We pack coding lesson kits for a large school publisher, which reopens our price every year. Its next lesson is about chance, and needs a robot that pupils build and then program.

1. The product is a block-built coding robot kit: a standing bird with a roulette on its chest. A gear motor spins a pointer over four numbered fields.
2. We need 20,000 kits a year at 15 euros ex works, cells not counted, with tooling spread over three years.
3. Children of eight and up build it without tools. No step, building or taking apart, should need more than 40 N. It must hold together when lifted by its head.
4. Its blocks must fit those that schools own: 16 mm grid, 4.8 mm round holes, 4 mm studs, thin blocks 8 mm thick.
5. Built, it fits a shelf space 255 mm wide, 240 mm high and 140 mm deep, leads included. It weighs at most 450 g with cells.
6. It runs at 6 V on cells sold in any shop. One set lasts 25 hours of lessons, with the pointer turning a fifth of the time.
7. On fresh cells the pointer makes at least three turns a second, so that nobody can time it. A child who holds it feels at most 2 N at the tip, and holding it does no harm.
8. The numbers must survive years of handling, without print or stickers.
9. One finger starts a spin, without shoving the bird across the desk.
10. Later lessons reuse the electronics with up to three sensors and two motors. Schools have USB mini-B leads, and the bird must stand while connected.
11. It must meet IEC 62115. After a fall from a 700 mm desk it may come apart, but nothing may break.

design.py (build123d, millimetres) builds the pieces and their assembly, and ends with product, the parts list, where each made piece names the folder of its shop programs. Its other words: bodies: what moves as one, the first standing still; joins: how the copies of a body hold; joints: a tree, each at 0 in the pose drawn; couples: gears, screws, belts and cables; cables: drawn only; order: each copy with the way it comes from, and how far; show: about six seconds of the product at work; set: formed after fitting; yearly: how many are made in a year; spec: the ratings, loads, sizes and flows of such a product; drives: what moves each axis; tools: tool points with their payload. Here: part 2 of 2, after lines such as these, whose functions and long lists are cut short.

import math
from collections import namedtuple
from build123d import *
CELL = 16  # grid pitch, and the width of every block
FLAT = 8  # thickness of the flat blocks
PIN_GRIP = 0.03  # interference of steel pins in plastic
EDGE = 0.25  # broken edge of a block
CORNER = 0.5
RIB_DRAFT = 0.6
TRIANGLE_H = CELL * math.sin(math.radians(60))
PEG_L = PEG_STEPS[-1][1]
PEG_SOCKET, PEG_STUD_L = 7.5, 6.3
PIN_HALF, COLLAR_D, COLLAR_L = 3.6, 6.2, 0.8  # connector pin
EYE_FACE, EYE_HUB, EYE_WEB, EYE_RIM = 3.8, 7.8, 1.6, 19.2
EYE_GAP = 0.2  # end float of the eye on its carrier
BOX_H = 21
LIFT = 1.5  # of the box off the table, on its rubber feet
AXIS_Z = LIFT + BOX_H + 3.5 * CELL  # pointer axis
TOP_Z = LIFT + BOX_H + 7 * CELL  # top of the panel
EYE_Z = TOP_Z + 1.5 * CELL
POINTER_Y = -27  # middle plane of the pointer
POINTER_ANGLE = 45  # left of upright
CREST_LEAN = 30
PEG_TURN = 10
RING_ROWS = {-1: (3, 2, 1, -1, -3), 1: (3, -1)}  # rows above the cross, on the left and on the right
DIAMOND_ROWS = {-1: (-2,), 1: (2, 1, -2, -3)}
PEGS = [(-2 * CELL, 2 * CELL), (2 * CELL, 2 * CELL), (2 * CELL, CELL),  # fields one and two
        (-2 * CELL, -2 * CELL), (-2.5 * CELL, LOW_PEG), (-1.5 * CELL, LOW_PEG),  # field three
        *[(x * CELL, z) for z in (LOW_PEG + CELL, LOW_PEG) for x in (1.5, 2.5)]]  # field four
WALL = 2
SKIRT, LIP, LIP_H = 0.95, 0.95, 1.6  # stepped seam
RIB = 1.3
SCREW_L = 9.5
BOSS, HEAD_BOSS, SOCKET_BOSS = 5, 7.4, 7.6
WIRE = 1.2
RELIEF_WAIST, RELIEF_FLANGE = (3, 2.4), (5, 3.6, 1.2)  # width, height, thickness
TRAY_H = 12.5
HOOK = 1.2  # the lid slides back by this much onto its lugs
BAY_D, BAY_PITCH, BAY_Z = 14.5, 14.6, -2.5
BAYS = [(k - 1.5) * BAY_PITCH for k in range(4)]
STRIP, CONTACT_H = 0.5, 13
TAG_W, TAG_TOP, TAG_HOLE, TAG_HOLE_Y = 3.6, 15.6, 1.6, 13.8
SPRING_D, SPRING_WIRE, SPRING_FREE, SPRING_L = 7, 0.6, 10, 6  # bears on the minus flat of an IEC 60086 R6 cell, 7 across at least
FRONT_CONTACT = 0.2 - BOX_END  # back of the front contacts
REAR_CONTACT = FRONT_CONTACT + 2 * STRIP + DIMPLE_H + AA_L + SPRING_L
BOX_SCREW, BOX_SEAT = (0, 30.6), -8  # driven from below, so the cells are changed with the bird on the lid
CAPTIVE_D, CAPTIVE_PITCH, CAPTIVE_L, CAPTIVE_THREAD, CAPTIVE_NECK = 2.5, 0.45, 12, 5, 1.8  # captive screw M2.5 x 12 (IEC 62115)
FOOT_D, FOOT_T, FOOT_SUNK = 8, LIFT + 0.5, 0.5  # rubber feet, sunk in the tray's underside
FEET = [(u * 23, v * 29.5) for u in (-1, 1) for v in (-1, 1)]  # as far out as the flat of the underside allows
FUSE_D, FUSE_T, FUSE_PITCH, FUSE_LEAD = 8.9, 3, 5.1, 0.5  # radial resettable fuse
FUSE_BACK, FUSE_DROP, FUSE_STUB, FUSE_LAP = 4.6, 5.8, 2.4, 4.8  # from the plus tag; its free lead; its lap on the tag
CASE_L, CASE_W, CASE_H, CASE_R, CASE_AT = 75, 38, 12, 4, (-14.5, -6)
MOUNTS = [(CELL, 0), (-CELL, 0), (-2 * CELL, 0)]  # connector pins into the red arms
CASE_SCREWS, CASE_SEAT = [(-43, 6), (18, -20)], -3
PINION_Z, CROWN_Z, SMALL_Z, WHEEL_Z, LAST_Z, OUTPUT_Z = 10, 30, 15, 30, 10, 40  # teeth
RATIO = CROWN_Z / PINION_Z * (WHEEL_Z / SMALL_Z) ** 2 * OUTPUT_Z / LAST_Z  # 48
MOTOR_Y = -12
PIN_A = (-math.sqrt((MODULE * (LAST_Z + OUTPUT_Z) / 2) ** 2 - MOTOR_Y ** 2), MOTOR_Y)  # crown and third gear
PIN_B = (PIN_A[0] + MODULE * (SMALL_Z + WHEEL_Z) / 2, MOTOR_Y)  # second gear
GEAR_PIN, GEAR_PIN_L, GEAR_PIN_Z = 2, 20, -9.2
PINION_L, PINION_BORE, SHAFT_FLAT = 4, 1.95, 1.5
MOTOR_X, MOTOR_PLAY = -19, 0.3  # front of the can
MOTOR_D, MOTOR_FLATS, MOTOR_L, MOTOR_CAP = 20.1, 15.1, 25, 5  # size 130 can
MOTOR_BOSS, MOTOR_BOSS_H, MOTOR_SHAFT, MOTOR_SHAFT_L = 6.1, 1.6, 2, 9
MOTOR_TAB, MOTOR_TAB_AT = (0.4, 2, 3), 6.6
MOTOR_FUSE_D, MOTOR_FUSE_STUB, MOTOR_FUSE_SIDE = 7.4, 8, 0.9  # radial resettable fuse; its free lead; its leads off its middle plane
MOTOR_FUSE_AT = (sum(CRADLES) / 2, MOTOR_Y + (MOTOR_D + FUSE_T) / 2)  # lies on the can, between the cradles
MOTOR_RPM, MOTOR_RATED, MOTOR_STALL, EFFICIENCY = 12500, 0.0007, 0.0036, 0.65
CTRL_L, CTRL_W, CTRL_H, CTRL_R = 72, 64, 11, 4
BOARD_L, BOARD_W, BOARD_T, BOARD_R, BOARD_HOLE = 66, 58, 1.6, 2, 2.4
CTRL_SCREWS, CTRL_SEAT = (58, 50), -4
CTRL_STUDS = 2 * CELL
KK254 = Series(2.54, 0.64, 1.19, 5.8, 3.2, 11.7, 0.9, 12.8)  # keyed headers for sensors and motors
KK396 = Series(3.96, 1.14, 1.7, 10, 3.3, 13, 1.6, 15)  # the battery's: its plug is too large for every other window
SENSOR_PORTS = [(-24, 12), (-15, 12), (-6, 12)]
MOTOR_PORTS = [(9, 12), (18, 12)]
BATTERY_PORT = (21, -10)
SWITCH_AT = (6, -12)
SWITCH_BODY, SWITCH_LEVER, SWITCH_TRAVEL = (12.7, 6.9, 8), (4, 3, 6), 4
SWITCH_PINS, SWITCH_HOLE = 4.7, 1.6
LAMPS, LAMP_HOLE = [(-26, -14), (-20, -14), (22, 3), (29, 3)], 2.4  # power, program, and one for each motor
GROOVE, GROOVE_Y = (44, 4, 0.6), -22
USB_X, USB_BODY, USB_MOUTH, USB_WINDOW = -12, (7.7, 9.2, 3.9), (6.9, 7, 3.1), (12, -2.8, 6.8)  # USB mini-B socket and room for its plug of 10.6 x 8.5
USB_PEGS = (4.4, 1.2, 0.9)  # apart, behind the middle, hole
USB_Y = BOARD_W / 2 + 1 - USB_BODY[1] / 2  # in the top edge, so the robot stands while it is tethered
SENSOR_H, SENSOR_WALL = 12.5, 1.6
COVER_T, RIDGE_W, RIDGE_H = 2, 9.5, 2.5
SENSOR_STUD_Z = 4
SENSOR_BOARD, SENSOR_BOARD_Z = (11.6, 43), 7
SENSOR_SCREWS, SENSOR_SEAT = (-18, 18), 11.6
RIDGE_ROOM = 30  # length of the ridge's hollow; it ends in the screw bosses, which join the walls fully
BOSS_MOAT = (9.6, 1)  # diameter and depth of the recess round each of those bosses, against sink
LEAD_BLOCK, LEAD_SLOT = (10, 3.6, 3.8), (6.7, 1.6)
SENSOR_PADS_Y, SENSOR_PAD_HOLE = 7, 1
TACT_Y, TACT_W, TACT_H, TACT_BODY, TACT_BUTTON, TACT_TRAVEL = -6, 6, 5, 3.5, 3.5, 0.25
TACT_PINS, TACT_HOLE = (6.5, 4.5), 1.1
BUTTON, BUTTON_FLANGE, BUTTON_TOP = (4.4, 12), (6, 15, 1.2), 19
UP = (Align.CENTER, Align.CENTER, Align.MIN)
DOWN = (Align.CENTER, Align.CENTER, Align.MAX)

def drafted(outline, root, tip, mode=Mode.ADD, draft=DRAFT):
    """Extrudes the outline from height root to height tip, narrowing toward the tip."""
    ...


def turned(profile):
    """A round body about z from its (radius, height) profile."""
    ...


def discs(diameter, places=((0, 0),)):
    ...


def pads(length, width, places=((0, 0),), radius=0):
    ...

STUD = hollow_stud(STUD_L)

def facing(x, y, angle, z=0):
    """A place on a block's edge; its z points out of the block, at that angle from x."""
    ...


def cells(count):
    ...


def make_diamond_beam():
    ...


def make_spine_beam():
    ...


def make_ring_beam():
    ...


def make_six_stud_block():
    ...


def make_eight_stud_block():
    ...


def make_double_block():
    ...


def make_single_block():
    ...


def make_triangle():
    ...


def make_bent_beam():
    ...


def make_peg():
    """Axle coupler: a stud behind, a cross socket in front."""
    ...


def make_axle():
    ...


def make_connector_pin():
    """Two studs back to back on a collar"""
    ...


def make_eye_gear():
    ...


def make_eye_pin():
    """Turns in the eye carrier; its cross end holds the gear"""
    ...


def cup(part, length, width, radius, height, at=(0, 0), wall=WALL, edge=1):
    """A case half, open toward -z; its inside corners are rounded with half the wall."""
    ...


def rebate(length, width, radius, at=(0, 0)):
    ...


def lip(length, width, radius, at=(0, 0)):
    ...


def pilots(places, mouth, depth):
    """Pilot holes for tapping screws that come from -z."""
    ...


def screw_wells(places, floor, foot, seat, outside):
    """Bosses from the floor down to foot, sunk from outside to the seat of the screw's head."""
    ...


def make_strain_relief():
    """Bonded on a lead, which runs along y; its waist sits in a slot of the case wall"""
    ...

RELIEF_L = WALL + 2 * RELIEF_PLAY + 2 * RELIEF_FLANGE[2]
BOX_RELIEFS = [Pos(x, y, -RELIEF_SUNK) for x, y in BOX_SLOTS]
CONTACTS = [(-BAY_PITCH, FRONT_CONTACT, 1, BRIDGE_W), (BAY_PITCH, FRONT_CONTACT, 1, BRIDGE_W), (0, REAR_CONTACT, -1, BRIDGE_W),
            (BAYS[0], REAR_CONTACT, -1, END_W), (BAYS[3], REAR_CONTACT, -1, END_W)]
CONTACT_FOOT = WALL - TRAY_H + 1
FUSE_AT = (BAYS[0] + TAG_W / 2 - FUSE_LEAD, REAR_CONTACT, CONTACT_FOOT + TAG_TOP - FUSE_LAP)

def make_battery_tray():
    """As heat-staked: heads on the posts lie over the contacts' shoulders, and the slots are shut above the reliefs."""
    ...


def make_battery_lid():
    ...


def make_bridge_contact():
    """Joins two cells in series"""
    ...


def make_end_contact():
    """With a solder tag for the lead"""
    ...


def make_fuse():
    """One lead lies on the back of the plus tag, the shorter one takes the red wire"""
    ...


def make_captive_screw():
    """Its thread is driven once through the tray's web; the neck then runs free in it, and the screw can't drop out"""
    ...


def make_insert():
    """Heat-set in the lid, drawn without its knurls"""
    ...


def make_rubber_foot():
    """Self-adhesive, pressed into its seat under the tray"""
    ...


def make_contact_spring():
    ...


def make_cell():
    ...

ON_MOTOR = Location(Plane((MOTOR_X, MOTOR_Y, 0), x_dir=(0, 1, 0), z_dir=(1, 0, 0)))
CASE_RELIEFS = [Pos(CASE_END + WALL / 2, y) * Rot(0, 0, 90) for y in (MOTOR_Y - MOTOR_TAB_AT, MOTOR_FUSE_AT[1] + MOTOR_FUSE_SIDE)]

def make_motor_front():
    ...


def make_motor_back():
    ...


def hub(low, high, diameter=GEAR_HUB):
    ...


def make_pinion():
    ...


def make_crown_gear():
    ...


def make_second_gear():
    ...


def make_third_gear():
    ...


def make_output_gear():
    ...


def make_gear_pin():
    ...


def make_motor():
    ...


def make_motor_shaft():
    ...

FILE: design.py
def make_capacitor():
    """100 nF, its leads on the ends of the motor's tabs."""
    with BuildPart() as capacitor:
        Box(4, 3.6, 2.2, align=DOWN)
        fillet(capacitor.edges(), 0.8)
        Box(2 * MOTOR_TAB_AT + 1, 0.5, 0.5, align=DOWN)
    return capacitor.part


def make_motor_fuse():
    """In series with the motor and warmed by its can; the long lead is bent round to a tab, the short one takes the wire."""
    reach = MOTOR_FUSE_AT[0] - (MOTOR_X - MOTOR_L - MOTOR_TAB[2] / 2)
    tab = MOTOR_Y + MOTOR_TAB_AT + MOTOR_TAB[0] / 2 - MOTOR_FUSE_AT[1]
    with BuildPart() as fuse:
        Cylinder(MOTOR_FUSE_D / 2, FUSE_T, rotation=(90, 0, 0))
        fillet(fuse.edges().filter_by(GeomType.CIRCLE), 1)
        for side, length in ((1, reach), (-1, MOTOR_FUSE_STUB)):
            with Locations((-length / 2, MOTOR_FUSE_SIDE, side * FUSE_PITCH / 2)):
                Box(length, FUSE_LEAD, FUSE_LEAD)
        with Locations((-reach, tab, (FUSE_PITCH + FUSE_LEAD) / 2)):
            Box(FUSE_LEAD, MOTOR_FUSE_SIDE + FUSE_LEAD / 2 - tab, FUSE_LEAD, align=(Align.CENTER, Align.MIN, Align.MAX))
            Box(FUSE_LEAD, FUSE_LEAD, (FUSE_PITCH + FUSE_LEAD + MOTOR_TAB[1]) / 2, align=(Align.CENTER, Align.MIN, Align.MAX))
    return fuse.part


# ---------------------------------------------------------------- controller
CTRL_POSTS = [(u * CTRL_SCREWS[0] / 2, v * CTRL_SCREWS[1] / 2) for u in (-1, 1) for v in (-1, 1)]
PORTS = [(place, 3, KK254) for place in SENSOR_PORTS] + [(place, 2, KK254) for place in MOTOR_PORTS] + [(BATTERY_PORT, 2, KK396)]


def port_pins(count, series):
    return [(0, (k - (count - 1) / 2) * series.pitch) for k in range(count)]


def usb_window(depth):
    drafted(pads(USB_WINDOW[0], 2 * WALL + 1, [(USB_X, CTRL_W / 2 - WALL / 2)]), -LIP_H, depth, Mode.SUBTRACT, 3)


def make_controller_base():
    floor = CTRL_H - WALL
    with BuildPart() as base:  # built floor up, then turned over
        cup(base, CTRL_L, CTRL_W, CTRL_R, CTRL_H)
        lip(CTRL_L, CTRL_W, CTRL_R)
        usb_window(-USB_WINDOW[1])
        screw_wells(CTRL_POSTS, floor, BOARD_T, -CTRL_SEAT, CTRL_H)
        drafted(discs(3, [(-10, -4), (14, 2)]), floor, BOARD_T)  # posts under the middle of the board
        with Locations((0, 0, CTRL_H)):
            with GridLocations(CTRL_STUDS, CTRL_STUDS, 2, 2):
                add(STUD)
        mirror(about=Plane.XY, mode=Mode.REPLACE)
    return base.part


def make_controller_lid():
    roof = CTRL_H - WALL
    with BuildPart() as lid:
        cup(lid, CTRL_L, CTRL_W, CTRL_R, CTRL_H)
        rebate(CTRL_L, CTRL_W, CTRL_R)
        usb_window(USB_WINDOW[2])
        drafted(discs(BOSS, CTRL_POSTS), roof, 0, draft=RIB_DRAFT)
        pilots(CTRL_POSTS, 0, roof - 1)
        for place, count, series in PORTS:
            drafted(pads(series.width + 1, count * series.pitch + 1.5, [place], CORNER), CTRL_H, roof - 0.1, Mode.SUBTRACT)
        drafted(pads(SWITCH_LEVER[0] + SWITCH_TRAVEL + 1, SWITCH_LEVER[1] + 1, [SWITCH_AT], CORNER), CTRL_H, roof - 0.1, Mode.SUBTRACT)
        drafted(discs(LAMP_HOLE, LAMPS), CTRL_H, roof - 0.1, Mode.SUBTRACT)
        drafted(pads(*GROOVE[:2], [(0, GROOVE_Y)], CORNER), CTRL_H, CTRL_H - GROOVE[2], Mode.SUBTRACT)
    return lid.part


def make_controller_board():
    with BuildPart() as board:
        with BuildSketch():
            RectangleRounded(BOARD_L, BOARD_W, BOARD_R)
            add(discs(BOARD_HOLE, CTRL_POSTS), mode=Mode.SUBTRACT)
            for (x, y), count, series in PORTS:
                add(discs(series.hole, [(x + u, y + v) for u, v in port_pins(count, series)]), mode=Mode.SUBTRACT)
            add(discs(SWITCH_HOLE, [(SWITCH_AT[0] + k * SWITCH_PINS, SWITCH_AT[1]) for k in (-1, 0, 1)]), mode=Mode.SUBTRACT)
            add(discs(USB_PEGS[2], [(USB_X + side * USB_PEGS[0] / 2, USB_Y - USB_PEGS[1]) for side in (-1, 1)]), mode=Mode.SUBTRACT)
        extrude(amount=BOARD_T)
    return board.part


def header(count, series):
    with BuildPart() as port:
        Box(series.width, count * series.pitch, series.base, align=UP)
        with Locations(((series.width - series.key) / 2, 0)):  # the wall that keys the plug
            Box(series.key, (count - 1) * series.pitch, series.height, align=UP)
        with Locations(*[(x, y, -3.4) for x, y in port_pins(count, series)]):
            Box(series.pin, series.pin, series.height + 2.4, align=UP)
    return port.part


def plug(count, series):
    with BuildPart() as housing:
        Box(series.width, count * series.pitch + 0.4, series.plug_h, align=UP)
        with Locations(((series.width - series.key) / 2, 0)):
            Box(series.key, (count - 1) * series.pitch + 0.2, series.plug_h, align=UP, mode=Mode.SUBTRACT)
        with Locations(*port_pins(count, series)):  # sprung contacts
            Box(series.pin - PIN_GRIP, series.pin - PIN_GRIP, series.height - series.base, align=UP, mode=Mode.SUBTRACT)
    return housing.part


def make_header_2():
    return header(2, KK254)


def make_header_3():
    return header(3, KK254)


def make_battery_port():
    return header(2, KK396)


def make_plug_2():
    return plug(2, KK254)


def make_plug_3():
    return plug(3, KK254)


def make_battery_plug():
    return plug(2, KK396)


def make_usb_socket():
    with BuildPart() as socket:
        Box(*USB_BODY, align=UP)
        with Locations((0, (USB_MOUTH[1] - USB_BODY[1]) / 2, USB_BODY[2] / 2)):
            Box(*USB_MOUTH, mode=Mode.SUBTRACT)
            with Locations((0, 0.5, 0.3)):
                Box(5, USB_MOUTH[1] - 1, 1)  # tongue
        with Locations(*[(side * USB_PEGS[0] / 2, USB_PEGS[1]) for side in (-1, 1)]):
            Cylinder(USB_PEGS[2] / 2 - 0.05, 1, align=DOWN)
    return socket.part


def make_power_switch():
    length, width, height = SWITCH_BODY
    with BuildPart() as body:
        Box(length, width, height, align=UP)
        with Locations((0, 0, height)):
            Box(SWITCH_LEVER[0] + SWITCH_TRAVEL + 0.2, SWITCH_LEVER[1] + 0.2, 2, mode=Mode.SUBTRACT)
        with GridLocations(SWITCH_PINS, 0, 3, 1):
            Box(1.2, 0.4, 3.2, align=DOWN)
    return body.part


def make_power_lever():
    with BuildPart() as lever:
        with Locations((-SWITCH_TRAVEL / 2, 0, SWITCH_BODY[2] - 0.95)):
            Box(*SWITCH_LEVER[:2], SWITCH_LEVER[2] + 0.95, align=UP)
    return lever.part


# ---------------------------------------------------------------- touch sensor
SENSOR_POSTS = [(0, y) for y in SENSOR_SCREWS]
SENSOR_PADS = [(k * KK254.pitch, SENSOR_PADS_Y) for k in (-1, 0, 1)]
SENSOR_BOARD_TOP = SENSOR_BOARD_Z + BOARD_T
RIDGE_TOP = COVER_T + RIDGE_H
SENSOR_STUD = facing(0, 1.5 * CELL - 0.1, 90, SENSOR_STUD_Z - SENSOR_H)


def make_sensor_case():
    floor = SENSOR_H - SENSOR_WALL
    with BuildPart() as case:  # built floor up, then turned over
        cup(case, CELL, 3 * CELL, CORNER + 0.3, SENSOR_H, wall=SENSOR_WALL, edge=0.4)
        drafted(discs(BOSS, SENSOR_POSTS), floor, SENSOR_H - SENSOR_BOARD_Z)
        pilots(SENSOR_POSTS, SENSOR_H - SENSOR_BOARD_Z, SENSOR_BOARD_Z - SENSOR_WALL)
        with Locations(*[(0, y, SENSOR_H) for y in cells(3)]):
            add(STUD)
        mirror(about=Plane.XY, mode=Mode.REPLACE)
        with Locations(SENSOR_STUD):
            add(STUD)
    return case.part


def make_sensor_cover():
    roof, foot, seat = RIDGE_TOP - SENSOR_WALL, SENSOR_BOARD_TOP - SENSOR_H, SENSOR_SEAT - SENSOR_H
    with BuildPart() as cover:
        drafted(pads(CELL, 3 * CELL, radius=CORNER + 0.3), 0, COVER_T)
        drafted(pads(RIDGE_W, 3 * CELL - 0.4, radius=CORNER), COVER_T, RIDGE_TOP)
        chamfer(cover.edges().group_by(Axis.Z)[-1], EDGE)
        drafted(pads(RIDGE_W - 2 * RIB, RIDGE_ROOM, radius=CORNER), 0, roof, Mode.SUBTRACT)
        rails = [(side * (CELL / 2 - SENSOR_WALL - 0.7), 0) for side in (-1, 1)]  # locate the cover in the case
        drafted(pads(1.1, 3 * CELL - 2 * SENSOR_WALL - 0.3, rails, CORNER), 0, -LIP_H)
        drafted(discs(BOSS_MOAT[0], SENSOR_POSTS), 0, BOSS_MOAT[1], Mode.SUBTRACT)
        screw_wells(SENSOR_POSTS, roof, foot, seat, RIDGE_TOP)
        drafted(pads(BUTTON[0] + 0.4, BUTTON[1] + 0.4, [(0, TACT_Y)], 1.7), RIDGE_TOP, roof - 0.1, Mode.SUBTRACT)
        drafted(pads(*LEAD_SLOT, [(0, SENSOR_PADS_Y)], CORNER), RIDGE_TOP, roof - 0.1, Mode.SUBTRACT)
    return cover.part


def make_sensor_button():
    """Lies on the tactile switch, caught under the cover"""
    with BuildPart() as button:
        drafted(pads(*BUTTON_FLANGE[:2], radius=1), 0, BUTTON_FLANGE[2])
        drafted(pads(*BUTTON, radius=1.5), BUTTON_FLANGE[2], BUTTON_TOP - SENSOR_BOARD_TOP - TACT_H)
        fillet(button.edges().group_by(Axis.Z)[-1], 0.6)
        drafted(pads(1.8, 3, [(0, -3.3), (0, 3.3)], CORNER), 0, 3.6, Mode.SUBTRACT)
    return button.part


def make_lead_block():
    """Bonded on the sensor's three wires and caught between board and cover, so a pull spares the solder"""
    with BuildPart() as block:
        drafted(pads(*LEAD_BLOCK[:2], radius=CORNER), 0, LEAD_BLOCK[2])
        with GridLocations(KK254.pitch, 0, 3, 1):
            Cylinder(WIRE / 2, LEAD_BLOCK[2], align=UP, mode=Mode.SUBTRACT)
    return block.part


def make_sensor_board():
    with BuildPart() as board:
        with BuildSketch():
            RectangleRounded(*SENSOR_BOARD, 1)
            add(discs(BOARD_HOLE, SENSOR_POSTS), mode=Mode.SUBTRACT)
            add(discs(SENSOR_PAD_HOLE, SENSOR_PADS), mode=Mode.SUBTRACT)
            with Locations((0, TACT_Y)):
                with GridLocations(*TACT_PINS, 2, 2):
                    Circle(TACT_HOLE / 2, mode=Mode.SUBTRACT)
        extrude(amount=BOARD_T)
    return board.part


def make_tact_switch():
    with BuildPart() as body:
        Box(TACT_W, TACT_W, TACT_BODY, align=UP)
        with Locations((0, 0, TACT_BODY)):
            Cylinder(TACT_BUTTON / 2 + 0.1, 2.6, mode=Mode.SUBTRACT)
        with Locations((0, 0, 1.3)):
            Box(TACT_PINS[0] + 0.3, TACT_PINS[1] + 0.7, 0.3, align=DOWN)
            with GridLocations(*TACT_PINS, 2, 2):
                Box(0.3, 0.7, 4.8, align=DOWN)
    return body.part


def make_tact_button():
    with BuildPart() as button:
        hub(TACT_BODY - 0.8, TACT_H, TACT_BUTTON)
        chamfer(button.edges().group_by(Axis.Z)[-1], 0.15)
    return button.part


def make_screw():
    """ISO 7049 ST2.2, drawn without its thread"""
    with BuildPart() as screw:
        add(turned([(0, -SCREW_L), (0.2, -SCREW_L), (1.1, 1.76 - SCREW_L), (1.1, 0), (2.1, 0), (2.1, 1.06), (1.4, 1.83), (0, 1.83)]))
        with Locations((0, 0, 1.83)):  # cross recess
            Box(2, 0.5, 1, align=DOWN, mode=Mode.SUBTRACT)
            Box(0.5, 2, 1, align=DOWN, mode=Mode.SUBTRACT)
    return screw.part


# ---------------------------------------------------------------- places
def at(x, y, z, along, face):
    """A piece at that point, its x along one direction and its z along the other."""
    return Location(Plane((x, y, z), x_dir=along, z_dir=face))


def meshed(driver_angle, driver_teeth, teeth, direction):
    """The angle at which a gear in that direction meets the other tooth in gap."""
    return direction + 180 + 180 / teeth - (driver_angle - direction) * driver_teeth / teeth


X, Y, Z = Vector(1, 0, 0), Vector(0, 1, 0), Vector(0, 0, 1)
ON_BOX = Pos(0, -CELL, LIFT + TRAY_H)
ON_AXIS = at(0, 0, AXIS_Z, X, -Y)  # z toward the viewer
ON_CASE = ON_AXIS * Pos(0, 0, -FLAT / 2 - CASE_H)
ON_POINTER = ON_AXIS * Pos(0, 0, -POINTER_Y) * Rot(0, 0, 90 + POINTER_ANGLE)
ON_CTRL = at(0, FLAT / 2 + 2 * CASE_H + CTRL_H, AXIS_Z - CTRL_STUDS / 2, -X, Y)
ON_SENSOR = at(4 * CELL, CELL / 2 + SENSOR_H, AXIS_Z, -X, Y)
ON_TACT = ON_SENSOR * Pos(0, TACT_Y, SENSOR_BOARD_TOP - SENSOR_H)
ON_FUSE = ON_BOX * Pos(*FUSE_AT)
ON_MOTOR_FUSE = ON_CASE * Pos(*MOTOR_FUSE_AT)
CREST_UP = Vector(0, math.sin(math.radians(CREST_LEAN)), math.cos(math.radians(CREST_LEAN)))
CREST_FRONT = X.cross(CREST_UP)
CREST_FOOT = Vector(0, -CELL / 2, TOP_Z + 2 * CELL)
THIRD_ANGLE = meshed(POINTER_ANGLE, OUTPUT_Z, LAST_Z, math.degrees(math.atan2(PIN_A[1], PIN_A[0])))
SECOND_ANGLE = meshed(THIRD_ANGLE, WHEEL_Z, SMALL_Z, 0)
CROWN_ANGLE = meshed(SECOND_ANGLE, WHEEL_Z, SMALL_Z, 180)
PINION_ANGLE = -90 + 180 / PINION_Z - (CROWN_ANGLE - 180) * CROWN_Z / PINION_Z


def panel_row(side, row):
    """Studs up, the end stud outward."""
    return at(side * 2 * CELL, 0, AXIS_Z + row * CELL, X * side, -Y * side)


def on_contact(x, back, way):
    return ON_BOX * at(x, back, CONTACT_FOOT, -X * way, Y * way)


def in_bay(k, y):
    """Along the cell from its minus end; the first and third point backward."""
    return ON_BOX * at(BAYS[k], (REAR_CONTACT - STRIP - y) if k % 2 else (FRONT_CONTACT + STRIP + y), BAY_Z, X, -Y if k % 2 else Y)


if __name__ == "__main__":
    ring_beam, diamond_beam, spine_beam = make_ring_beam(), make_diamond_beam(), make_spine_beam()
    six_stud_block, bent_beam, single_block = make_six_stud_block(), make_bent_beam(), make_single_block()
    triangle, peg, eye_gear, eye_pin = make_triangle(), make_peg(), make_eye_gear(), make_eye_pin()
    connector_pin, gear_pin, screw = make_connector_pin(), make_gear_pin(), make_screw()
    bridge_contact, end_contact, spring, cell = make_bridge_contact(), make_end_contact(), make_contact_spring(), make_cell()
    header_2, header_3, relief, rubber_foot = make_header_2(), make_header_3(), make_strain_relief(), make_rubber_foot()
    assembly = Compound(children=[
        ON_BOX * make_battery_tray(),  # Battery tray-1
        ON_BOX * make_battery_lid(),  # Battery lid-1
        *[on_contact(*contact[:3]) * bridge_contact for contact in CONTACTS[:3]],  # Bridge contact
        *[on_contact(*contact[:3]) * end_contact for contact in CONTACTS[3:]],  # End contact
        *[in_bay(k, 0) * spring for k in range(4)],  # Contact spring
        *[in_bay(k, SPRING_L) * cell for k in range(4)],  # Cell
        ON_FUSE * make_fuse(),  # Fuse-1
        *[ON_BOX * place * relief for place in BOX_RELIEFS],  # Strain relief
        ON_BOX * Pos(*BOX_SCREW) * Rot(180, 0, 0) * make_insert(),  # Insert-1
        ON_BOX * Pos(*BOX_SCREW, BOX_SEAT) * Rot(180, 0, 0) * make_captive_screw(),  # Captive screw-1
        *[ON_BOX * Pos(x, y, FOOT_SUNK - FOOT_T - TRAY_H) * rubber_foot for x, y in FEET],  # Rubber foot
        *[panel_row(side, row) * ring_beam for side in (-1, 1) for row in RING_ROWS[side]],  # Ring beam
        *[panel_row(side, row) * diamond_beam for side in (-1, 1) for row in DIAMOND_ROWS[side]],  # Diamond beam
        *[panel_row(side, 0) * diamond_beam for side in (-1, 1)],  # Red beam
        *[at(0, 0, AXIS_Z + row * CELL, Z, face) * diamond_beam for row, face in ((-2, -Y), (1, Y))],  # Red beam
        *[at(side * 3 * CELL, -CELL, LIFT + BOX_H - CELL / 2, Y * side, X * side) * six_stud_block for side in (-1, 1)],  # Six-stud block
        at(4 * CELL, 0, AXIS_Z, Z, X) * six_stud_block,  # Six-stud block-3
        at(-4 * CELL, 0, AXIS_Z, -Z, -X) * make_eight_stud_block(),  # Eight-stud block-1
        *[at(side * 4.5 * CELL, 0, AXIS_Z, X * side, -Z * side) * bent_beam for side in (-1, 1)],  # Bent beam
        at(0, CELL / 2, TOP_Z + CELL / 2, -Y, X) * bent_beam,  # Bent beam-3
        *[at(side * CELL, 0, TOP_Z + CELL / 2, X, -Y) * single_block for side in (-1, 1)],  # Single block
        at(0, 0, EYE_Z, -X, -Y) * diamond_beam,  # Diamond beam-6
        *[at(side * CELL, FLAT / 2, EYE_Z, -Y, Z) * eye_pin for side in (-1, 1)],  # Eye pin
        *[at(side * CELL, -(FLAT + EYE_HUB) / 2 - EYE_GAP, EYE_Z, X, -Y) * eye_gear for side in (-1, 1)],  # Eye gear
        at(*(CREST_FOOT + CREST_UP * CELL / 2), -CREST_UP, X) * triangle,  # Triangle-1
        at(*(CREST_FOOT + CREST_UP * 1.5 * CELL + CREST_FRONT * CELL / 2), CREST_UP, X) * spine_beam,  # Spine beam-1
        *[ON_AXIS * Pos(x, z, FLAT / 2) * Rot(0, 0, PEG_TURN) * peg for x, z in PEGS],  # Peg
        ON_POINTER * Pos(0, 0, -FLAT / 2) * Rot(180, 0, 0) * peg,  # Peg-11
        ON_POINTER * Pos(CELL / 2, 0, 0) * make_double_block(),  # Double block-1
        ON_POINTER * Pos(1.5 * CELL, 0, 0) * Rot(0, 0, -90) * triangle,  # Triangle-2
        ON_POINTER * Pos(0, 0, PEG_SOCKET - PEG_L - FLAT / 2) * Rot(0, 90, 0) * make_axle(),  # Axle-1
        *[ON_CASE * Pos(x, y, CASE_H - COLLAR_L / 2) * connector_pin for x, y in MOUNTS],  # Connector pin
        ON_CASE * make_motor_front(),  # Motor front-1
        ON_CASE * make_motor_back(),  # Motor back-1
        *[ON_CASE * place * relief for place in CASE_RELIEFS],  # Strain relief
        ON_CASE * ON_MOTOR * make_motor(),  # Motor-1
        ON_CASE * ON_MOTOR * Rot(0, 0, PINION_ANGLE) * make_motor_shaft(),  # Motor shaft-1
        ON_CASE * ON_MOTOR * Pos(0, 0, -MOTOR_L - MOTOR_TAB[2]) * make_capacitor(),  # Capacitor-1
        ON_MOTOR_FUSE * make_motor_fuse(),  # Motor fuse-1
        ON_CASE * ON_MOTOR * Pos(0, 0, MOTOR_SHAFT_L - PINION_L) * Rot(0, 0, PINION_ANGLE) * make_pinion(),  # Pinion-1
        *[ON_CASE * Pos(x, y, GEAR_PIN_Z) * gear_pin for x, y in (PIN_A, PIN_B)],  # Gear pin
        ON_CASE * Pos(*PIN_A) * Rot(0, 0, CROWN_ANGLE) * make_crown_gear(),  # Crown gear-1
        ON_CASE * Pos(*PIN_B) * Rot(0, 0, SECOND_ANGLE) * make_second_gear(),  # Second gear-1
        ON_CASE * Pos(*PIN_A) * Rot(0, 0, THIRD_ANGLE) * make_third_gear(),  # Third gear-1
        ON_CASE * Rot(0, 0, POINTER_ANGLE) * make_output_gear(),  # Output gear-1
        *[ON_CASE * Pos(x, y, CASE_SEAT) * Rot(180, 0, 0) * screw for x, y in CASE_SCREWS],  # Screw
        ON_CTRL * make_controller_base(),  # Controller base-1
        ON_CTRL * make_controller_lid(),  # Controller lid-1
        ON_CTRL * Pos(0, 0, -BOARD_T) * make_controller_board(),  # Controller board-1
        *[ON_CTRL * Pos(*place) * header_3 for place in SENSOR_PORTS],  # Sensor port
        *[ON_CTRL * Pos(*place) * header_2 for place in MOTOR_PORTS],  # Power port
        ON_CTRL * Pos(*BATTERY_PORT) * make_battery_port(),  # Battery port-1
        ON_CTRL * Pos(*SENSOR_PORTS[0], KK254.base) * make_plug_3(),  # Sensor plug-1
        ON_CTRL * Pos(*MOTOR_PORTS[1], KK254.base) * make_plug_2(),  # Power plug-1
        ON_CTRL * Pos(*BATTERY_PORT, KK396.base) * make_battery_plug(),  # Battery plug-1
        ON_CTRL * Pos(USB_X, USB_Y) * Rot(0, 0, 180) * make_usb_socket(),  # USB socket-1
        ON_CTRL * Pos(*SWITCH_AT) * make_power_switch(),  # Power switch-1
        ON_CTRL * Pos(*SWITCH_AT) * make_power_lever(),  # Power lever-1
        *[ON_CTRL * Pos(x, y, CTRL_SEAT) * Rot(180, 0, 0) * screw for x, y in CTRL_POSTS],  # Screw
        ON_SENSOR * make_sensor_case(),  # Sensor case-1
        ON_SENSOR * make_sensor_cover(),  # Sensor cover-1
        ON_SENSOR * Pos(0, 0, SENSOR_BOARD_Z - SENSOR_H) * make_sensor_board(),  # Sensor board-1
        ON_SENSOR * Pos(0, SENSOR_PADS_Y, SENSOR_BOARD_TOP - SENSOR_H) * make_lead_block(),  # Lead block-1
        ON_TACT * make_tact_switch(),  # Tact switch-1
        ON_TACT * make_tact_button(),  # Tact button-1
        ON_TACT * Pos(0, 0, TACT_H) * make_sensor_button(),  # Sensor button-1
        *[ON_SENSOR * Pos(x, y, SENSOR_SEAT - SENSOR_H) * screw for x, y in SENSOR_POSTS],  # Screw
    ])


# ---------------------------------------------------------------- the product
def point(place, x=0, y=0, z=0):
    return [round(v, 2) for v in (place * Pos(x, y, z)).position]


def heading(place, x=0, y=0, z=0):
    return [round(v, 3) for v in (place * Pos(x, y, z)).position - place.position]


def copies(name, *numbers):
    return [f"{name}-{n}" for n in numbers]


def moulded(folder, colour, material="ABS"):
    return {"folder": folder, "material": material, "finish": f"{colour} plastic"}


def bought(name, finish, material, grams):
    return {"bought": name, "finish": finish, "material": material, "grams": grams}


def hinge(name, body, place, x=0, y=0):
    return {"name": name, "type": "hinge", "on": "frame", "moves": body, "at": point(place, x, y), "axis": heading(place, z=1)}


def put(names, direction, travel=30):
    return {"put": [names] if isinstance(names, str) else names, "from": [round(v, 4) for v in direction], "travel": travel}


def group(name, first, *steps):
    return {"group": name, "steps": [{"put": [first]}, *steps]}


def wire(finish, *stations):
    return {"d": WIRE, "finish": f"{finish} plastic", "through": [["frame", [round(v, 2) for v in place], list(direction)] for place, direction in stations]}


def plug_end(port, count, pin, series=KK254):
    """A lead's last station, on the back of its plug."""
    x, y = port_pins(count, series)[pin]
    return point(ON_CTRL, port[0] + x, port[1] + y, series.base + series.plug_h), -Y


def through(relief):
    """The two stations at the ends of a strain relief."""
    return [(point(relief, 0, side * RELIEF_L / 2, -RELIEF_WAIST[1] / 2), heading(relief, y=1)) for side in (-1, 1)]


def battery_wire(finish, pin):
    """From the fuse or the minus tag, through its relief in the back of the box, to the battery port."""
    side, minus = 2 * pin - 1, point(ON_BOX, BAYS[3], REAR_CONTACT + WIRE / 2, CONTACT_FOOT + TAG_HOLE_Y)
    start, relief = minus if pin else point(ON_FUSE, FUSE_PITCH, FUSE_BACK - FUSE_STUB), through(ON_BOX * BOX_RELIEFS[pin])
    return wire(finish, (start, (-side, 0.1 * pin, -0.2)), *relief, ((-12 + side * 0.7, 46, 15.5), (-0.3, 1, 0.2)),
                ((-21 + side * 0.7, 73, 38.5), Z), plug_end(BATTERY_PORT, 2, pin, KK396))


def motor_wire(finish, pin):
    """From a motor tab or the motor's fuse, through its relief in the end of the case, to the motor port."""
    side, tab = 2 * pin - 1, point(ON_CASE, MOTOR_X - MOTOR_L - MOTOR_TAB[2] / 2, MOTOR_Y - MOTOR_TAB_AT, -RELIEF_WAIST[1] / 2)
    start = point(ON_MOTOR_FUSE, -MOTOR_FUSE_STUB, MOTOR_FUSE_SIDE, -FUSE_PITCH / 2) if pin else tab
    return wire(finish, (start, -X), *through(ON_CASE * CASE_RELIEFS[pin])[1 - pin:], ((-64, 33, 70.5 + side * 4), (0, 1, 0.1)), ((-48, 62, 72.5 + side * 0.7), (0.7, 0.7, 0.1)),
                ((-28, 70, 74.5 + side * 0.7), X), plug_end(MOTOR_PORTS[1], 2, pin))

def sensor_wire(finish, pin, *loop):
    """From the sensor's board, through its cover and in a hanging loop to the first sensor port."""
    pad, ridge = (point(ON_SENSOR, *SENSOR_PADS[pin], z) for z in (SENSOR_BOARD_TOP - SENSOR_H, RIDGE_TOP + 0.5))
    return wire(finish, (pad, Y), (ridge, Y), *loop, ((24, 70 + 1.4 * pin, 59.5), Z), plug_end(SENSOR_PORTS[0], 3, pin))


BLACK, RED, BLUE, YELLOW, GREY = "#1c1c1e", "#c41a1a", "#2468c0", "#e6c21e", "#c3c7d0"
ACETAL = "acetal (POM)"
MOTOR = "small brushed DC motor 130, 6 V, 12500 rpm, 2 mm shaft with flat"
SLIDE_SWITCH = "slide switch SPDT, 2 A, 12.7 x 6.9, 4 mm travel, lever 6"
TACT_SWITCH = "tactile switch 6 x 6 x 5, through-hole, 0.5 N"  # light, so that one finger starts the bird without pushing it round
# The beams of each side of the panel, from the bottom up
LEFT = ["Ring beam-5", "Diamond beam-1", "Ring beam-4", "Red beam-1", "Ring beam-3", "Ring beam-2", "Ring beam-1"]
RIGHT = ["Diamond beam-5", "Diamond beam-4", "Ring beam-7", "Red beam-2", "Diamond beam-3", "Diamond beam-2", "Ring beam-6"]
SHOULDERS = ["Eight-stud block-1", "Six-stud block-3"]
PORT_COPIES = copies("Sensor port", 1, 2, 3) + copies("Power port", 1, 2) + ["Battery port-1"]
SPRING_SEATS = ["Bridge contact-1", "Bridge contact-3", "Bridge contact-2", "End contact-2"]
# Only the pinion, keyed by its flat, the gear pins, trapped between blind holes, the insert and the self-adhesive rubber feet are pressed for good.
# Studs, cross fits and connector pins are friction fits that a child parts again: about 10 N each, 30 for a beam or for a side of the panel.
# The coupler's stud turns the pointer, which needs 0.002 N m to start, and slips in it at about 0.03 N m if a child holds it.
PLUGGED = [
    *[pair for column in (LEFT, RIGHT) for pair in zip(column, column[1:])],
    *[(beam, "Red beam-3") for beam in LEFT[:3]], *[(beam, "Red beam-4") for beam in RIGHT[3:6]],  # each upright has side studs on one side only
    *[(beam, shoulder) for column, shoulder in zip((LEFT, RIGHT), SHOULDERS) for beam in column[2:5]],
    *[(f"Peg-{n + 1}", (RIGHT if x > 0 else LEFT)[round(z / CELL) + 3]) for n, (x, z) in enumerate(PEGS)],
    ("Red beam-3", "Red beam-4"), *[("Battery lid-1", beam) for beam in (LEFT[0], "Red beam-3", RIGHT[0])],
    ("Six-stud block-1", LEFT[0]), ("Six-stud block-2", RIGHT[0]),
    (SHOULDERS[0], "Bent beam-1"), (SHOULDERS[1], "Bent beam-2"), ("Sensor case-1", SHOULDERS[1]),
    (LEFT[6], "Single block-1"), (RIGHT[6], "Single block-2"), ("Bent beam-3", "Single block-2"),
    ("Diamond beam-6", "Single block-1"), ("Diamond beam-6", "Single block-2"), ("Triangle-1", "Diamond beam-6"), ("Spine beam-1", "Triangle-1"),
    ("Eye pin-1", "Eye gear-1"), ("Eye pin-2", "Eye gear-2"),
    ("Axle-1", "Output gear-1"), ("Axle-1", "Peg-11"), ("Peg-11", "Double block-1"), ("Double block-1", "Triangle-2"),
    *[(f"Connector pin-{n + 1}", block) for n, (x, y) in enumerate(MOUNTS) for block in ("Motor front-1", "Red beam-2" if x > 0 else "Red beam-1")],
    ("Controller base-1", "Motor back-1"), ("Motor shaft-1", "Pinion-1"), ("Gear pin-1", "Motor back-1"), ("Gear pin-2", "Motor back-1"),
    ("Sensor port-1", "Sensor plug-1"), ("Power port-2", "Power plug-1"), ("Battery port-1", "Battery plug-1"), ("Insert-1", "Battery lid-1"),
    *[(foot, "Battery tray-1") for foot in copies("Rubber foot", 1, 2, 3, 4)],
]
STAKED = [("Battery tray-1", part) for part in copies("Bridge contact", 1, 2, 3) + copies("End contact", 1, 2) + copies("Strain relief", 1, 2)]
SOLDERED = [
    *[(part, "Controller board-1") for part in (*PORT_COPIES, "USB socket-1", "Power switch-1")],
    ("Tact switch-1", "Sensor board-1"), ("Capacitor-1", "Motor-1"), ("Motor fuse-1", "Motor-1"), ("Fuse-1", "End contact-1"),
    *[(f"Contact spring-{n + 1}", seat) for n, seat in enumerate(SPRING_SEATS)],
]

product = {
    "name": "Block-built coding robot: bird roulette",
    "yearly": 20000,
    "pieces": {
        "Ring beam": moulded("ring_beam", BLACK),
        "Diamond beam": moulded("diamond_beam", BLACK),
        "Red beam": moulded("diamond_beam", RED),
        "Spine beam": moulded("spine_beam", RED),
        "Six-stud block": moulded("six_stud_block", BLUE),
        "Eight-stud block": moulded("eight_stud_block", BLUE),
        "Bent beam": moulded("bent_beam", YELLOW),
        "Single block": moulded("single_block", RED),
        "Double block": moulded("double_block", YELLOW),
        "Triangle": moulded("triangle", YELLOW),
        "Peg": moulded("peg", YELLOW),
        "Eye gear": moulded("eye_gear", "#b4bac6", ACETAL),
        "Eye pin": moulded("eye_pin", BLACK, "PA6"),
        "Axle": moulded("axle", BLACK, "PA6"),
        "Connector pin": moulded("connector_pin", YELLOW, ACETAL),
        "Battery tray": {**moulded("battery_tray", GREY), "set": True},
        "Battery lid": moulded("battery_lid", GREY),
        "Bridge contact": {"folder": "bridge_contact", "material": "brass C260", "finish": "nickel"},
        "End contact": {"folder": "end_contact", "material": "brass C260", "finish": "nickel"},
        "Contact spring": {"folder": "contact_spring", "material": "spring steel", "finish": "nickel"},
        "Cell": {"bought": "CELL AA", "grams": 23},
        "Fuse": bought("resettable fuse (PTC), radial, 1.1 A hold, 30 V", "#d8b040 plastic", "PA6", 0.4),
        "Captive screw": {**bought("captive pan head screw M2.5 x 12, waisted shank, cross recess", "zinc steel", "steel", 0.55),
                          "threads": [{"male": True, "d": CAPTIVE_D, "pitch": CAPTIVE_PITCH, "from": [0, 0, CAPTIVE_THREAD - CAPTIVE_L], "to": [0, 0, -CAPTIVE_L]}]},
        "Insert": {"bought": "INSERT M2.5x4"},
        "Rubber foot": bought("self-adhesive rubber foot, 8 mm across, 2 mm thick", "black plastic", "rubber", 0.12),
        "Strain relief": moulded("strain_relief", BLACK, "PVC"),  # plasticised, as is the lead block
        "Motor front": moulded("motor_front", BLACK),
        "Motor back": moulded("motor_back", BLACK),
        "Motor": bought(MOTOR, "zinc steel", "steel", 16.6),
        "Motor shaft": bought(MOTOR, "steel", "steel", 0.27),
        "Capacitor": bought("ceramic capacitor 100 nF 50 V, leaded", "#d89a30 plastic", "ceramic", 0.1),
        "Motor fuse": bought("resettable fuse (PTC), radial, 0.4 A hold, 60 V", "#d8b040 plastic", "PA6", 0.3),
        "Pinion": moulded("pinion", "white", ACETAL),
        "Crown gear": moulded("crown_gear", "#efe6cf", "PA6"),
        "Second gear": moulded("second_gear", "white", ACETAL),
        "Third gear": moulded("third_gear", "#efe6cf", "PA6"),
        "Output gear": moulded("output_gear", "white", ACETAL),
        "Gear pin": {"bought": "ISO2338 2x20"},
        "Screw": {"bought": "TAPPING 2.2x9.5"},
        "Controller base": moulded("controller_base", "#e2e040"),
        "Controller lid": moulded("controller_lid", "#f59a23"),
        "Controller board": {"folder": "controller_board", "material": "FR4", "finish": "green"},
        "Sensor port": bought("keyed pin header 1x3, 2.54 mm pitch (KK 254), 4 A", "white plastic", "PA6", 0.4),
        "Power port": bought("keyed pin header 1x2, 2.54 mm pitch (KK 254), 4 A", "white plastic", "PA6", 0.3),
        "Sensor plug": bought("keyed crimp plug 1x3, 2.54 mm pitch (KK 254), 4 A", "black plastic", "PA6", 0.6),
        "Power plug": bought("keyed crimp plug 1x2, 2.54 mm pitch (KK 254), 4 A", "black plastic", "PA6", 0.4),
        "Battery port": bought("keyed pin header 1x2, 3.96 mm pitch (KK 396), 7 A", "white plastic", "PA6", 0.7),
        "Battery plug": bought("keyed crimp plug 1x2, 3.96 mm pitch (KK 396), 7 A", "white plastic", "PA6", 1.3),
        "USB socket": bought("USB mini-B socket, surface mount", "nickel", "steel", 0.7),
        "Power switch": bought(SLIDE_SWITCH, "zinc steel", "zinc steel", 1.54),
        "Power lever": bought(SLIDE_SWITCH, "black plastic", "pom", 0.3),
        "Sensor case": moulded("sensor_case", "#d5d5dc"),
        "Sensor cover": moulded("sensor_cover", "#d5d5dc"),
        "Sensor button": moulded("sensor_button", BLACK),
        "Lead block": moulded("lead_block", BLACK, "PVC"),
        "Sensor board": {"folder": "sensor_board", "material": "FR4", "finish": "green"},
        "Tact switch": bought(TACT_SWITCH, "black plastic", "pa6", 0.25),
        "Tact button": bought(TACT_SWITCH, "grey plastic", "pom", 0.034),
    },
    "bodies": {
        "frame": ["Battery tray-1"],
        "pointer": ["Output gear-1", "Axle-1", "Peg-11", "Double block-1", "Triangle-2"],
        "third gear": ["Third gear-1"],
        "second gear": ["Second gear-1"],
        "crown gear": ["Crown gear-1"],
        "rotor": ["Motor shaft-1", "Pinion-1"],
        "left eye": ["Eye pin-1", "Eye gear-1"],
        "right eye": ["Eye pin-2", "Eye gear-2"],
        "start button": ["Tact button-1", "Sensor button-1"],  # the cap only lies on the switch, with 0.6 of play under the cover
        "power lever": ["Power lever-1"],
    },
    "joins": [[*pair, "press"] for pair in PLUGGED] + [[*pair, "solder"] for pair in SOLDERED] + [[*pair, "stake"] for pair in STAKED],
    "joints": [
        hinge("pointer", "pointer", ON_AXIS),
        hinge("third gear", "third gear", ON_CASE, *PIN_A),
        hinge("second gear", "second gear", ON_CASE, *PIN_B),
        hinge("crown gear", "crown gear", ON_CASE, *PIN_A),
        hinge("rotor", "rotor", ON_CASE * ON_MOTOR),
        # The eyes have no drive: they are balanced, and turn only by hand.
        hinge("left eye", "left eye", ON_AXIS, -CELL, EYE_Z - AXIS_Z),
        hinge("right eye", "right eye", ON_AXIS, CELL, EYE_Z - AXIS_Z),
        {"name": "start", "type": "slide", "on": "frame", "moves": "start button", "at": point(ON_TACT, z=TACT_H), "axis": heading(ON_TACT, z=-1), "range": [0, TACT_TRAVEL]},
        {"name": "power", "type": "slide", "on": "frame", "moves": "power lever", "at": point(ON_CTRL, *SWITCH_AT, SWITCH_BODY[2]), "axis": heading(ON_CTRL, x=1), "range": [0, SWITCH_TRAVEL]},
    ],
    "couples": [
        {"follows": "third gear", "drive": "pointer", "ratio": -OUTPUT_Z / LAST_Z, "between": ["Third gear-1", "Output gear-1"]},
        {"follows": "second gear", "drive": "third gear", "ratio": -WHEEL_Z / SMALL_Z, "between": ["Second gear-1", "Third gear-1"]},
        {"follows": "crown gear", "drive": "second gear", "ratio": -WHEEL_Z / SMALL_Z, "between": ["Crown gear-1", "Second gear-1"]},
        {"follows": "rotor", "drive": "crown gear", "ratio": -CROWN_Z / PINION_Z, "between": ["Pinion-1", "Crown gear-1"]},
    ],
    # Motor and gearing at 6 V. Diode, fuses, driver and cells drop a tenth of that when running and a third at stall
    "drives": [{"joint": "pointer", "by": ["Motor-1", "Motor shaft-1"], "rated": round(MOTOR_RATED * RATIO * EFFICIENCY, 3),
                "peak": round(MOTOR_STALL * RATIO * EFFICIENCY, 2), "speed": round(6 * MOTOR_RPM / RATIO), "brake": False}],
    "tools": [{"on": "Triangle-2", "at": point(ON_POINTER, 1.5 * CELL + TRIANGLE_H), "payload_kg": 0}],
    # 6 V rail: four AA cells, 1.2 A at most -> 1.1 A resettable fuse in the box -> battery lead -> battery port (KK 396, the only one of its kind)
    #   -> reverse-polarity diode -> 1.1 A resettable fuse -> power switch (the stop: it cuts everything)
    #   -> MOSFET bridge (4 A; high and low sides on separate gates) with a 0.2 ohm shunt -> motor port 2 -> motor lead
    #   -> 0.4 A resettable fuse -> motor (0.15 A running, 0.7 A stalled).
    # Stall: the processor reads each bridge's current and stops it after 1 s over 0.3 A. Failing that, the fuse on the can trips:
    #   its trip current falls from 0.8 A cold to 0.44 A at 70 C, so that the can stays under 75 C on new or spent cells.
    # 3.3 V rail: low-dropout regulator on the 6 V rail, 150 mA, of which 30 are used -> ATmega328P, CH340C, lamps, sensor ports.
    # Touch sensor: ground, 3.3 V and signal -> sensor lead -> sensor port 1 -> input PC0. There is no brake, encoder or fan.
    "cables": [
        battery_wire("red", 0), battery_wire("black", 1),
        motor_wire("red", 0), motor_wire("black", 1),
        sensor_wire("black", 0, ((72, 36, 82.5), (0.4, 0.6, -0.7)), ((70, 42, 67.5), (-0.3, 0.2, -1)), ((52, 44, 28.5), (-0.8, 0.1, -0.6)), ((32, 56, 27.5), (-0.6, 0.6, 0.5))),
        sensor_wire("red", 1, ((69, 39, 84.5), (0.4, 0.8, -0.3)), ((67, 47, 70.5), (-0.4, 0.3, -0.9)), ((50, 48, 32.5), (-0.8, 0.1, -0.6)), ((33, 58, 31.5), (-0.6, 0.6, 0.5))),
        sensor_wire("white", 2, ((65, 39, 83.5), (0.3, 0.8, -0.4)), ((64, 46, 70.5), (-0.4, 0.3, -0.9)), ((49, 49, 34.5), (-0.8, 0.1, -0.6)), ((34, 59, 33.5), (-0.6, 0.6, 0.5))),
    ],
    # Each lead is soldered on, with its relief bonded to it, before its case is shut; the gears are greased.
    # One stroke of a heated tool stakes all contacts and both reliefs in the tray, before the cells go in.
    "order": [
        *[group(f"{seat} with spring", seat, put(f"Contact spring-{n + 1}", -Y if n % 2 else Y)) for n, seat in enumerate(SPRING_SEATS)],
        {"put": ["Battery tray-1"]},
        *[put(f"@{seat} with spring", Z) for seat in SPRING_SEATS],
        group("fused contact", "End contact-1", put("Fuse-1", Y)),
        put("@fused contact", Z),
        put(copies("Strain relief", 1, 2), Z),
        *[put(cell, Z) for cell in copies("Cell", 1, 2, 3, 4)],
        group("box lid", "Battery lid-1", put("Insert-1", -Z)),
        {"put": ["@box lid"], "path": [[0, -HOOK, 0], [0, 0, 30]]},
        put("Captive screw-1", -Z),
        put(copies("Rubber foot", 1, 2, 3, 4), -Z),
        group("left side", "Six-stud block-1", *[put(beam, Z) for beam in LEFT], put(SHOULDERS[0], -X), put("Bent beam-1", -X)),
        group("right side", "Six-stud block-2", *[put(beam, Z) for beam in RIGHT], put(SHOULDERS[1], X), put("Bent beam-2", X)),
        group("panel", "Red beam-3", put("Red beam-4", Z), put("@left side", -X), put("@right side", X)),
        put("@panel", Z),
        put(copies("Peg", *range(1, 11)), -Y),
        put("Single block-1", Z),
        group("beak", "Single block-2", put("Bent beam-3", -X)),
        put("@beak", Z),
        group("head", "Diamond beam-6", put(copies("Eye pin", 1, 2), Y), put(copies("Eye gear", 1, 2), -Y), put("Triangle-1", Z), put("Spine beam-1", CREST_FRONT)),
        put("@head", Z),
        {"group": "motor with pinion", "steps": [{"put": ["Motor-1", "Motor shaft-1"]}, put("Capacitor-1", -X), put("Motor fuse-1", Z), put("Pinion-1", X)]},
        group("motor module", "Motor back-1", put(copies("Gear pin", 1, 2), -Y), put("Crown gear-1", -Y), put("@motor with pinion", -Y),
              put(copies("Strain relief", 3, 4), -Y), put("Second gear-1", -Y),
              put("Third gear-1", -Y), put("Output gear-1", -Y), put("Motor front-1", -Y), put(copies("Screw", 1, 2), Y), put(copies("Connector pin", 1, 2, 3), -Y)),
        put("@motor module", Y),
        put("Axle-1", -Y, 40),
        group("arrow", "Double block-1", put("Triangle-2", heading(ON_POINTER, x=1)), put("Peg-11", Y)),
        put("@arrow", -Y),
        group("fitted board", "Controller board-1", put([*PORT_COPIES, "USB socket-1"], Y), put(["Power switch-1", "Power lever-1"], Y)),
        group("controller", "Controller base-1", put("@fitted board", Y), put("Controller lid-1", Y), put(copies("Screw", 3, 4, 5, 6), -Y)),
        put("@controller", Y),
        group("switch board", "Sensor board-1", put(["Tact switch-1", "Tact button-1"], Y), put("Lead block-1", Y)),
        group("sensor", "Sensor case-1", put("@switch board", Y), put("Sensor button-1", Y), put("Sensor cover-1", Y), put(copies("Screw", 7, 8), Y)),
        put("@sensor", Y),
        put(["Sensor plug-1", "Power plug-1", "Battery plug-1"], Y),
    ],
    "show": [
        {"move": {"start": TACT_TRAVEL}, "seconds": 0.3},
        {"move": {"start": 0}, "seconds": 0.2},
        {"move": {"pointer": -720}, "seconds": 1.4, "steady": True},
        {"move": {"pointer": -900}, "seconds": 0.9},
        {"move": {"start": TACT_TRAVEL}, "seconds": 0.3},
        {"move": {"start": 0}, "seconds": 0.2},
        {"move": {"pointer": -1530}, "seconds": 1.2, "steady": True},
        {"move": {"pointer": -1710}, "seconds": 0.9},
    ],
    "spec": {"grams": 365, "size": [228, None, 217], "volts": 6},
}
